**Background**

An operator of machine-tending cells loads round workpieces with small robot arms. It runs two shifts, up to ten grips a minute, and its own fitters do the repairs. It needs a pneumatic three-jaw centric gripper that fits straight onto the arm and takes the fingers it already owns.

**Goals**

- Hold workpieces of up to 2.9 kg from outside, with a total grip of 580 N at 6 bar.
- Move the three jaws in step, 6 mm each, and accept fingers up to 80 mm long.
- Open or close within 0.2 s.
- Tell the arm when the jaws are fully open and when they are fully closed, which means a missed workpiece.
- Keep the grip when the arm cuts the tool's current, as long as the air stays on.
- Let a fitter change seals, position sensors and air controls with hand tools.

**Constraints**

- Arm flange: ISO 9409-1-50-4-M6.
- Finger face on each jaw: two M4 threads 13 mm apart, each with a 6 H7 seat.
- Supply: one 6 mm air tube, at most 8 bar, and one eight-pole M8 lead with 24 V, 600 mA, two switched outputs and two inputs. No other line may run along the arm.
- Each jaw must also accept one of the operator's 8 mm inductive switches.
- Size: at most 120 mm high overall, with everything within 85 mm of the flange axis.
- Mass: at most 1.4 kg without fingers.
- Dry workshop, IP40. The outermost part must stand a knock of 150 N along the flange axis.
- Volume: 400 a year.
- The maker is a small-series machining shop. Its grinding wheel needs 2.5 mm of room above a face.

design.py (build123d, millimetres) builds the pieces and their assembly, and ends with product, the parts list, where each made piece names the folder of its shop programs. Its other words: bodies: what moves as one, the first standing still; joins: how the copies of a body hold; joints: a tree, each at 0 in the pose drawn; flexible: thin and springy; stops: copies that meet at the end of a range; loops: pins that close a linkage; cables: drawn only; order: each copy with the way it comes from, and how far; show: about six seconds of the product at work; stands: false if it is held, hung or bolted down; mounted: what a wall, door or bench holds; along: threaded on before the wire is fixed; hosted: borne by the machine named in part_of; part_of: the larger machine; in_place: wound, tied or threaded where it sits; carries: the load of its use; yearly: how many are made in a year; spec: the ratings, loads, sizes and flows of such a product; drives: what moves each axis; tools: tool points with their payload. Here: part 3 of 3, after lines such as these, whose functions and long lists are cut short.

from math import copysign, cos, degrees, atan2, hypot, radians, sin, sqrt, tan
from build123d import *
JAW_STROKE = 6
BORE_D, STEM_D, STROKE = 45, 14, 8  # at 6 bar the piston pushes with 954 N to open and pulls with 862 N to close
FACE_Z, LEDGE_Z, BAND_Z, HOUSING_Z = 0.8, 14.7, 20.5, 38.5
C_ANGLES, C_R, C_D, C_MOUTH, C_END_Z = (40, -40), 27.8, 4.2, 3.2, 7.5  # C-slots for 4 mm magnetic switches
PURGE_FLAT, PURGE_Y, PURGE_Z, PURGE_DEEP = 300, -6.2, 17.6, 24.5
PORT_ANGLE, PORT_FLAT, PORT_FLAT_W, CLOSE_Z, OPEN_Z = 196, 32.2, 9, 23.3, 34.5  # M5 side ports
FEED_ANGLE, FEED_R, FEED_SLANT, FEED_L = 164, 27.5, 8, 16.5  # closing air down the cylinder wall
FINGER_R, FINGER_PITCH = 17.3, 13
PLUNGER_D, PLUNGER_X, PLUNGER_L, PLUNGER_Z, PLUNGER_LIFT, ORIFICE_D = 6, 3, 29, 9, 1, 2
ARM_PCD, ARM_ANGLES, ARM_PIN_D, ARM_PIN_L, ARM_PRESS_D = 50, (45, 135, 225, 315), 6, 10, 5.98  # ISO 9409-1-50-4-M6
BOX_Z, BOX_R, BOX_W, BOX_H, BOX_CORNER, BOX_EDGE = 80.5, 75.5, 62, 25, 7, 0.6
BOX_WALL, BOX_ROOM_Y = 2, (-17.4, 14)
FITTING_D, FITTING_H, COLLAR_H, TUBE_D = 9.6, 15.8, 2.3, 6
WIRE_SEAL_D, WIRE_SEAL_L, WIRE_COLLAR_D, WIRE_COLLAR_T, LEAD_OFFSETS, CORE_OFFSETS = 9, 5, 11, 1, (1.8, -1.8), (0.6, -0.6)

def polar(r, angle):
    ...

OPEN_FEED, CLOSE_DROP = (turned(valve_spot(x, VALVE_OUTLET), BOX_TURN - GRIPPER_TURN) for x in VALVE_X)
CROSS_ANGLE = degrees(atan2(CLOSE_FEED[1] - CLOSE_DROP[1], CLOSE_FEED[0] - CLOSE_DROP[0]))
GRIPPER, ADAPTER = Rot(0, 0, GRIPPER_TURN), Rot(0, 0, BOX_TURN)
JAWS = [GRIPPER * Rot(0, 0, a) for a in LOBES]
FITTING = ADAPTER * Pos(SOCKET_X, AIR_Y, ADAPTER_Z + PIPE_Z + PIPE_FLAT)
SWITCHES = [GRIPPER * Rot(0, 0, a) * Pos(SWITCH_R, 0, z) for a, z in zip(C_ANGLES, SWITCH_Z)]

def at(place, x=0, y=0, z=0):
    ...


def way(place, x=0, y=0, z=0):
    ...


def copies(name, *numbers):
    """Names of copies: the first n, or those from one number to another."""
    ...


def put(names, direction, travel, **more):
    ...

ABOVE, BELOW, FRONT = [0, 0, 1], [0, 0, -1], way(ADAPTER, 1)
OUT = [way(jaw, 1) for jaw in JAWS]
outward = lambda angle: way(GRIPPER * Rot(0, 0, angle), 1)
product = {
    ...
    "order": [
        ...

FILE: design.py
        *[put(name, OUT[k], 20) for k in range(3) for name in (f"Switch cam-{k + 1}", f"Cam setting screw-{k + 1}", f"Cam screw-{k + 1}", f"Sensor clamp-{k + 1}", f"Sensor clamp-{k + 4}", copies("Clamp screw", 2 * k + 1, 2 * k + 2))],
        *[put(f"Port plug-{k + 1}", outward(a), 10) for k, a in enumerate((PORT_ANGLE, PORT_ANGLE, PURGE_FLAT))],
        put(copies("Port seal", 2, 3), ABOVE, 10),
        put("Neck-1", ABOVE, 25),
        put("Port plug-4", outward(CROSS_ANGLE), 10),
        put(copies("Port seal", 4, 5), ABOVE, 10),
        {"group": "adapter", "steps": [
            {"put": ["Adapter-1"]},
            put(copies("Adapter dowel", 2), BELOW, 15),
            put([*copies("Adapter dowel", 3, 4), "Port plug-6", *copies("Port seal", 6, 9)], ABOVE, 30),
            put("Port plug-5", FRONT, 10),
            put("Silencer-1", way(ADAPTER, -1), 10),
            *[put([f"{name}-1", f"{name} plunger-1"], ABOVE, 30) for name in ("Valve", "Grip valve")],
            put(copies("Valve screw", 4), ABOVE, 30)]},
        put("@adapter", ABOVE, 15),
        put(copies("Mounting screw", 3), BELOW, 70),
        {"group": "air pipe", "steps": [{"put": ["Air pipe-1"]}, put("Pipe seal-1", way(ADAPTER, -1), 8)]},
        put("@air pipe", FRONT, 15),
        {"group": "box", "steps": [{"put": ["Box-1"]}, put(copies("Insert", 4), BELOW, 10), put(copies("Insert", 5, 7), ABOVE, 10)]},
        put("@box", FRONT, 35),
        {"group": "top plate", "steps": [{"put": ["Top plate-1"]}, put("Arm connector-1", BELOW, 15), put("Arm connector nut-1", ABOVE, 10)]},
        put("@top plate", ABOVE, 15),
        put(copies("Plate screw", 5, 8), ABOVE, 10),
        put(copies("Box screw", 4), FRONT, 40),  # tightened only once the top plate holds the box level with the air pipe, so that nothing pries the nipple
        {"group": "board", "steps": [{"put": ["Board-1"]}, put(["Arm header-1", *copies("Valve header", 2)], ABOVE, 10)]},
        {"group": "sockets", "steps": [
            {"put": ["Socket plate-1"]},
            put(copies("Sensor socket", 2), ABOVE, 15),
            put("@board", ABOVE, 10),  # soldered while the sockets still float
            put(copies("Socket nut", 2), BELOW, 10),
            put(["Arm lead plug-1", *copies("Valve lead plug", 2)], ABOVE, 10)]},  # in the open: all three leads hang out below the box
        put("@sockets", BELOW, 20),
        put(copies("Plate screw", 4), BELOW, 10),
        {"put": ["Wire seal-1"], "path": [way(ADAPTER, -WIRE_SEAL_L - 1), [0, 0, 20]]},  # once the valves' leads are drawn back into their room
        put(["Air fitting-1", "Fitting collar-1"], ABOVE, 15),
        *[put(f"Magnetic switch-{k + 1}", way(place, 1), 20, turn={"at": at(place), "axis": ABOVE, "angle": 90}) for k, place in enumerate(SWITCHES)],  # edgewise through the slot's mouth, then a quarter turn
        *[put(f"Switch screw-{k + 1}", outward(a), 15) for k, a in enumerate(C_ANGLES)],
        *[put([f"Sensor plug-{k}", f"Plug ring-{k}"], BELOW, 10) for k in (1, 2)],
        {"put": copies("Cable tie", 2), "in_place": "tied"},
        {"group": "flange", "steps": [{"put": ["Flange plate-1"]}, put("Arm pin-1", ABOVE, 15), put(copies("Arm screw", 4), BELOW, 25)]},
        put("@flange", ABOVE, 15),
        put(copies("Flange screw", 4), BELOW, 40),
    ],
    "show": [
        {"move": {"opening valve": PLUNGER_LIFT, "closing valve": PLUNGER_LIFT}, "seconds": 0.3},
        {"move": {"piston": STROKE}, "seconds": 1.4},
        {"move": {"opening valve": 0, "closing valve": 0}, "seconds": 0.3},
        {"move": {"piston": 0}, "seconds": 1.4},
        {"move": {"opening valve": PLUNGER_LIFT, "closing valve": PLUNGER_LIFT}, "seconds": 0.3},
        {"move": {"piston": STROKE}, "seconds": 1},
        {"move": {"opening valve": 0, "closing valve": 0}, "seconds": 0.3},
        {"move": {"piston": 0}, "seconds": 1},
    ],
    "stands": False,
    "mounted": ["Flange plate-1"],
    "part_of": "robot arm with an ISO 9409-1-50-4-M6 tool flange",
    "carries": [{"on": copies("Jaw", 3), "newtons": 1100}],
    "spec": {
        "grams": 1200,
        "volts": 24, "watts": 6.3, "ip": 40,
        "mates": [["Flange plate-1", f"PCD {ARM_PCD}"], ["Jaw-1", "M4"]],
        "work": [{"drive": "piston", "by": "fluid", "out": f"jaw {k}", "travel": JAW_STROKE, "newtons": 580 / 3, "rated": 860} for k in (1, 2, 3)],
        "loads": [
            {"in": "Housing-1", "bar": 8},
            {"on": "Jaw-1", "newtons": 580 / 3, "way": OUT[0], "at": at(JAWS[0], FINGER_R + FINGER_PITCH / 2, 0, -80)},  # the grip at the tip of an 80 mm finger
            {"on": "Box-1", "newtons": 150, "way": BELOW, "at": at(ADAPTER, BOX_R - BOX_WALL, 0, BOX_Z)},  # a knock
        ],
        "flows": [
            {"of": "air", "bar": 6, "in": at(FITTING, 0, 0, FITTING_H + COLLAR_H / 2), "out": at(GRIPPER, *OPEN_FEED, HOUSING_Z), "open": {"opening valve": PLUNGER_LIFT}, "shut": {"opening valve": 0}, "bore": 1},
            {"of": "air", "bar": 6, "in": at(FITTING, 0, 0, FITTING_H + COLLAR_H / 2), "out": at(GRIPPER, *polar(BORE_D / 3, FEED_ANGLE), CLOSE_Z), "open": {"closing valve": 0}, "shut": {"closing valve": PLUNGER_LIFT}, "bore": 1},
        ],
    },
}
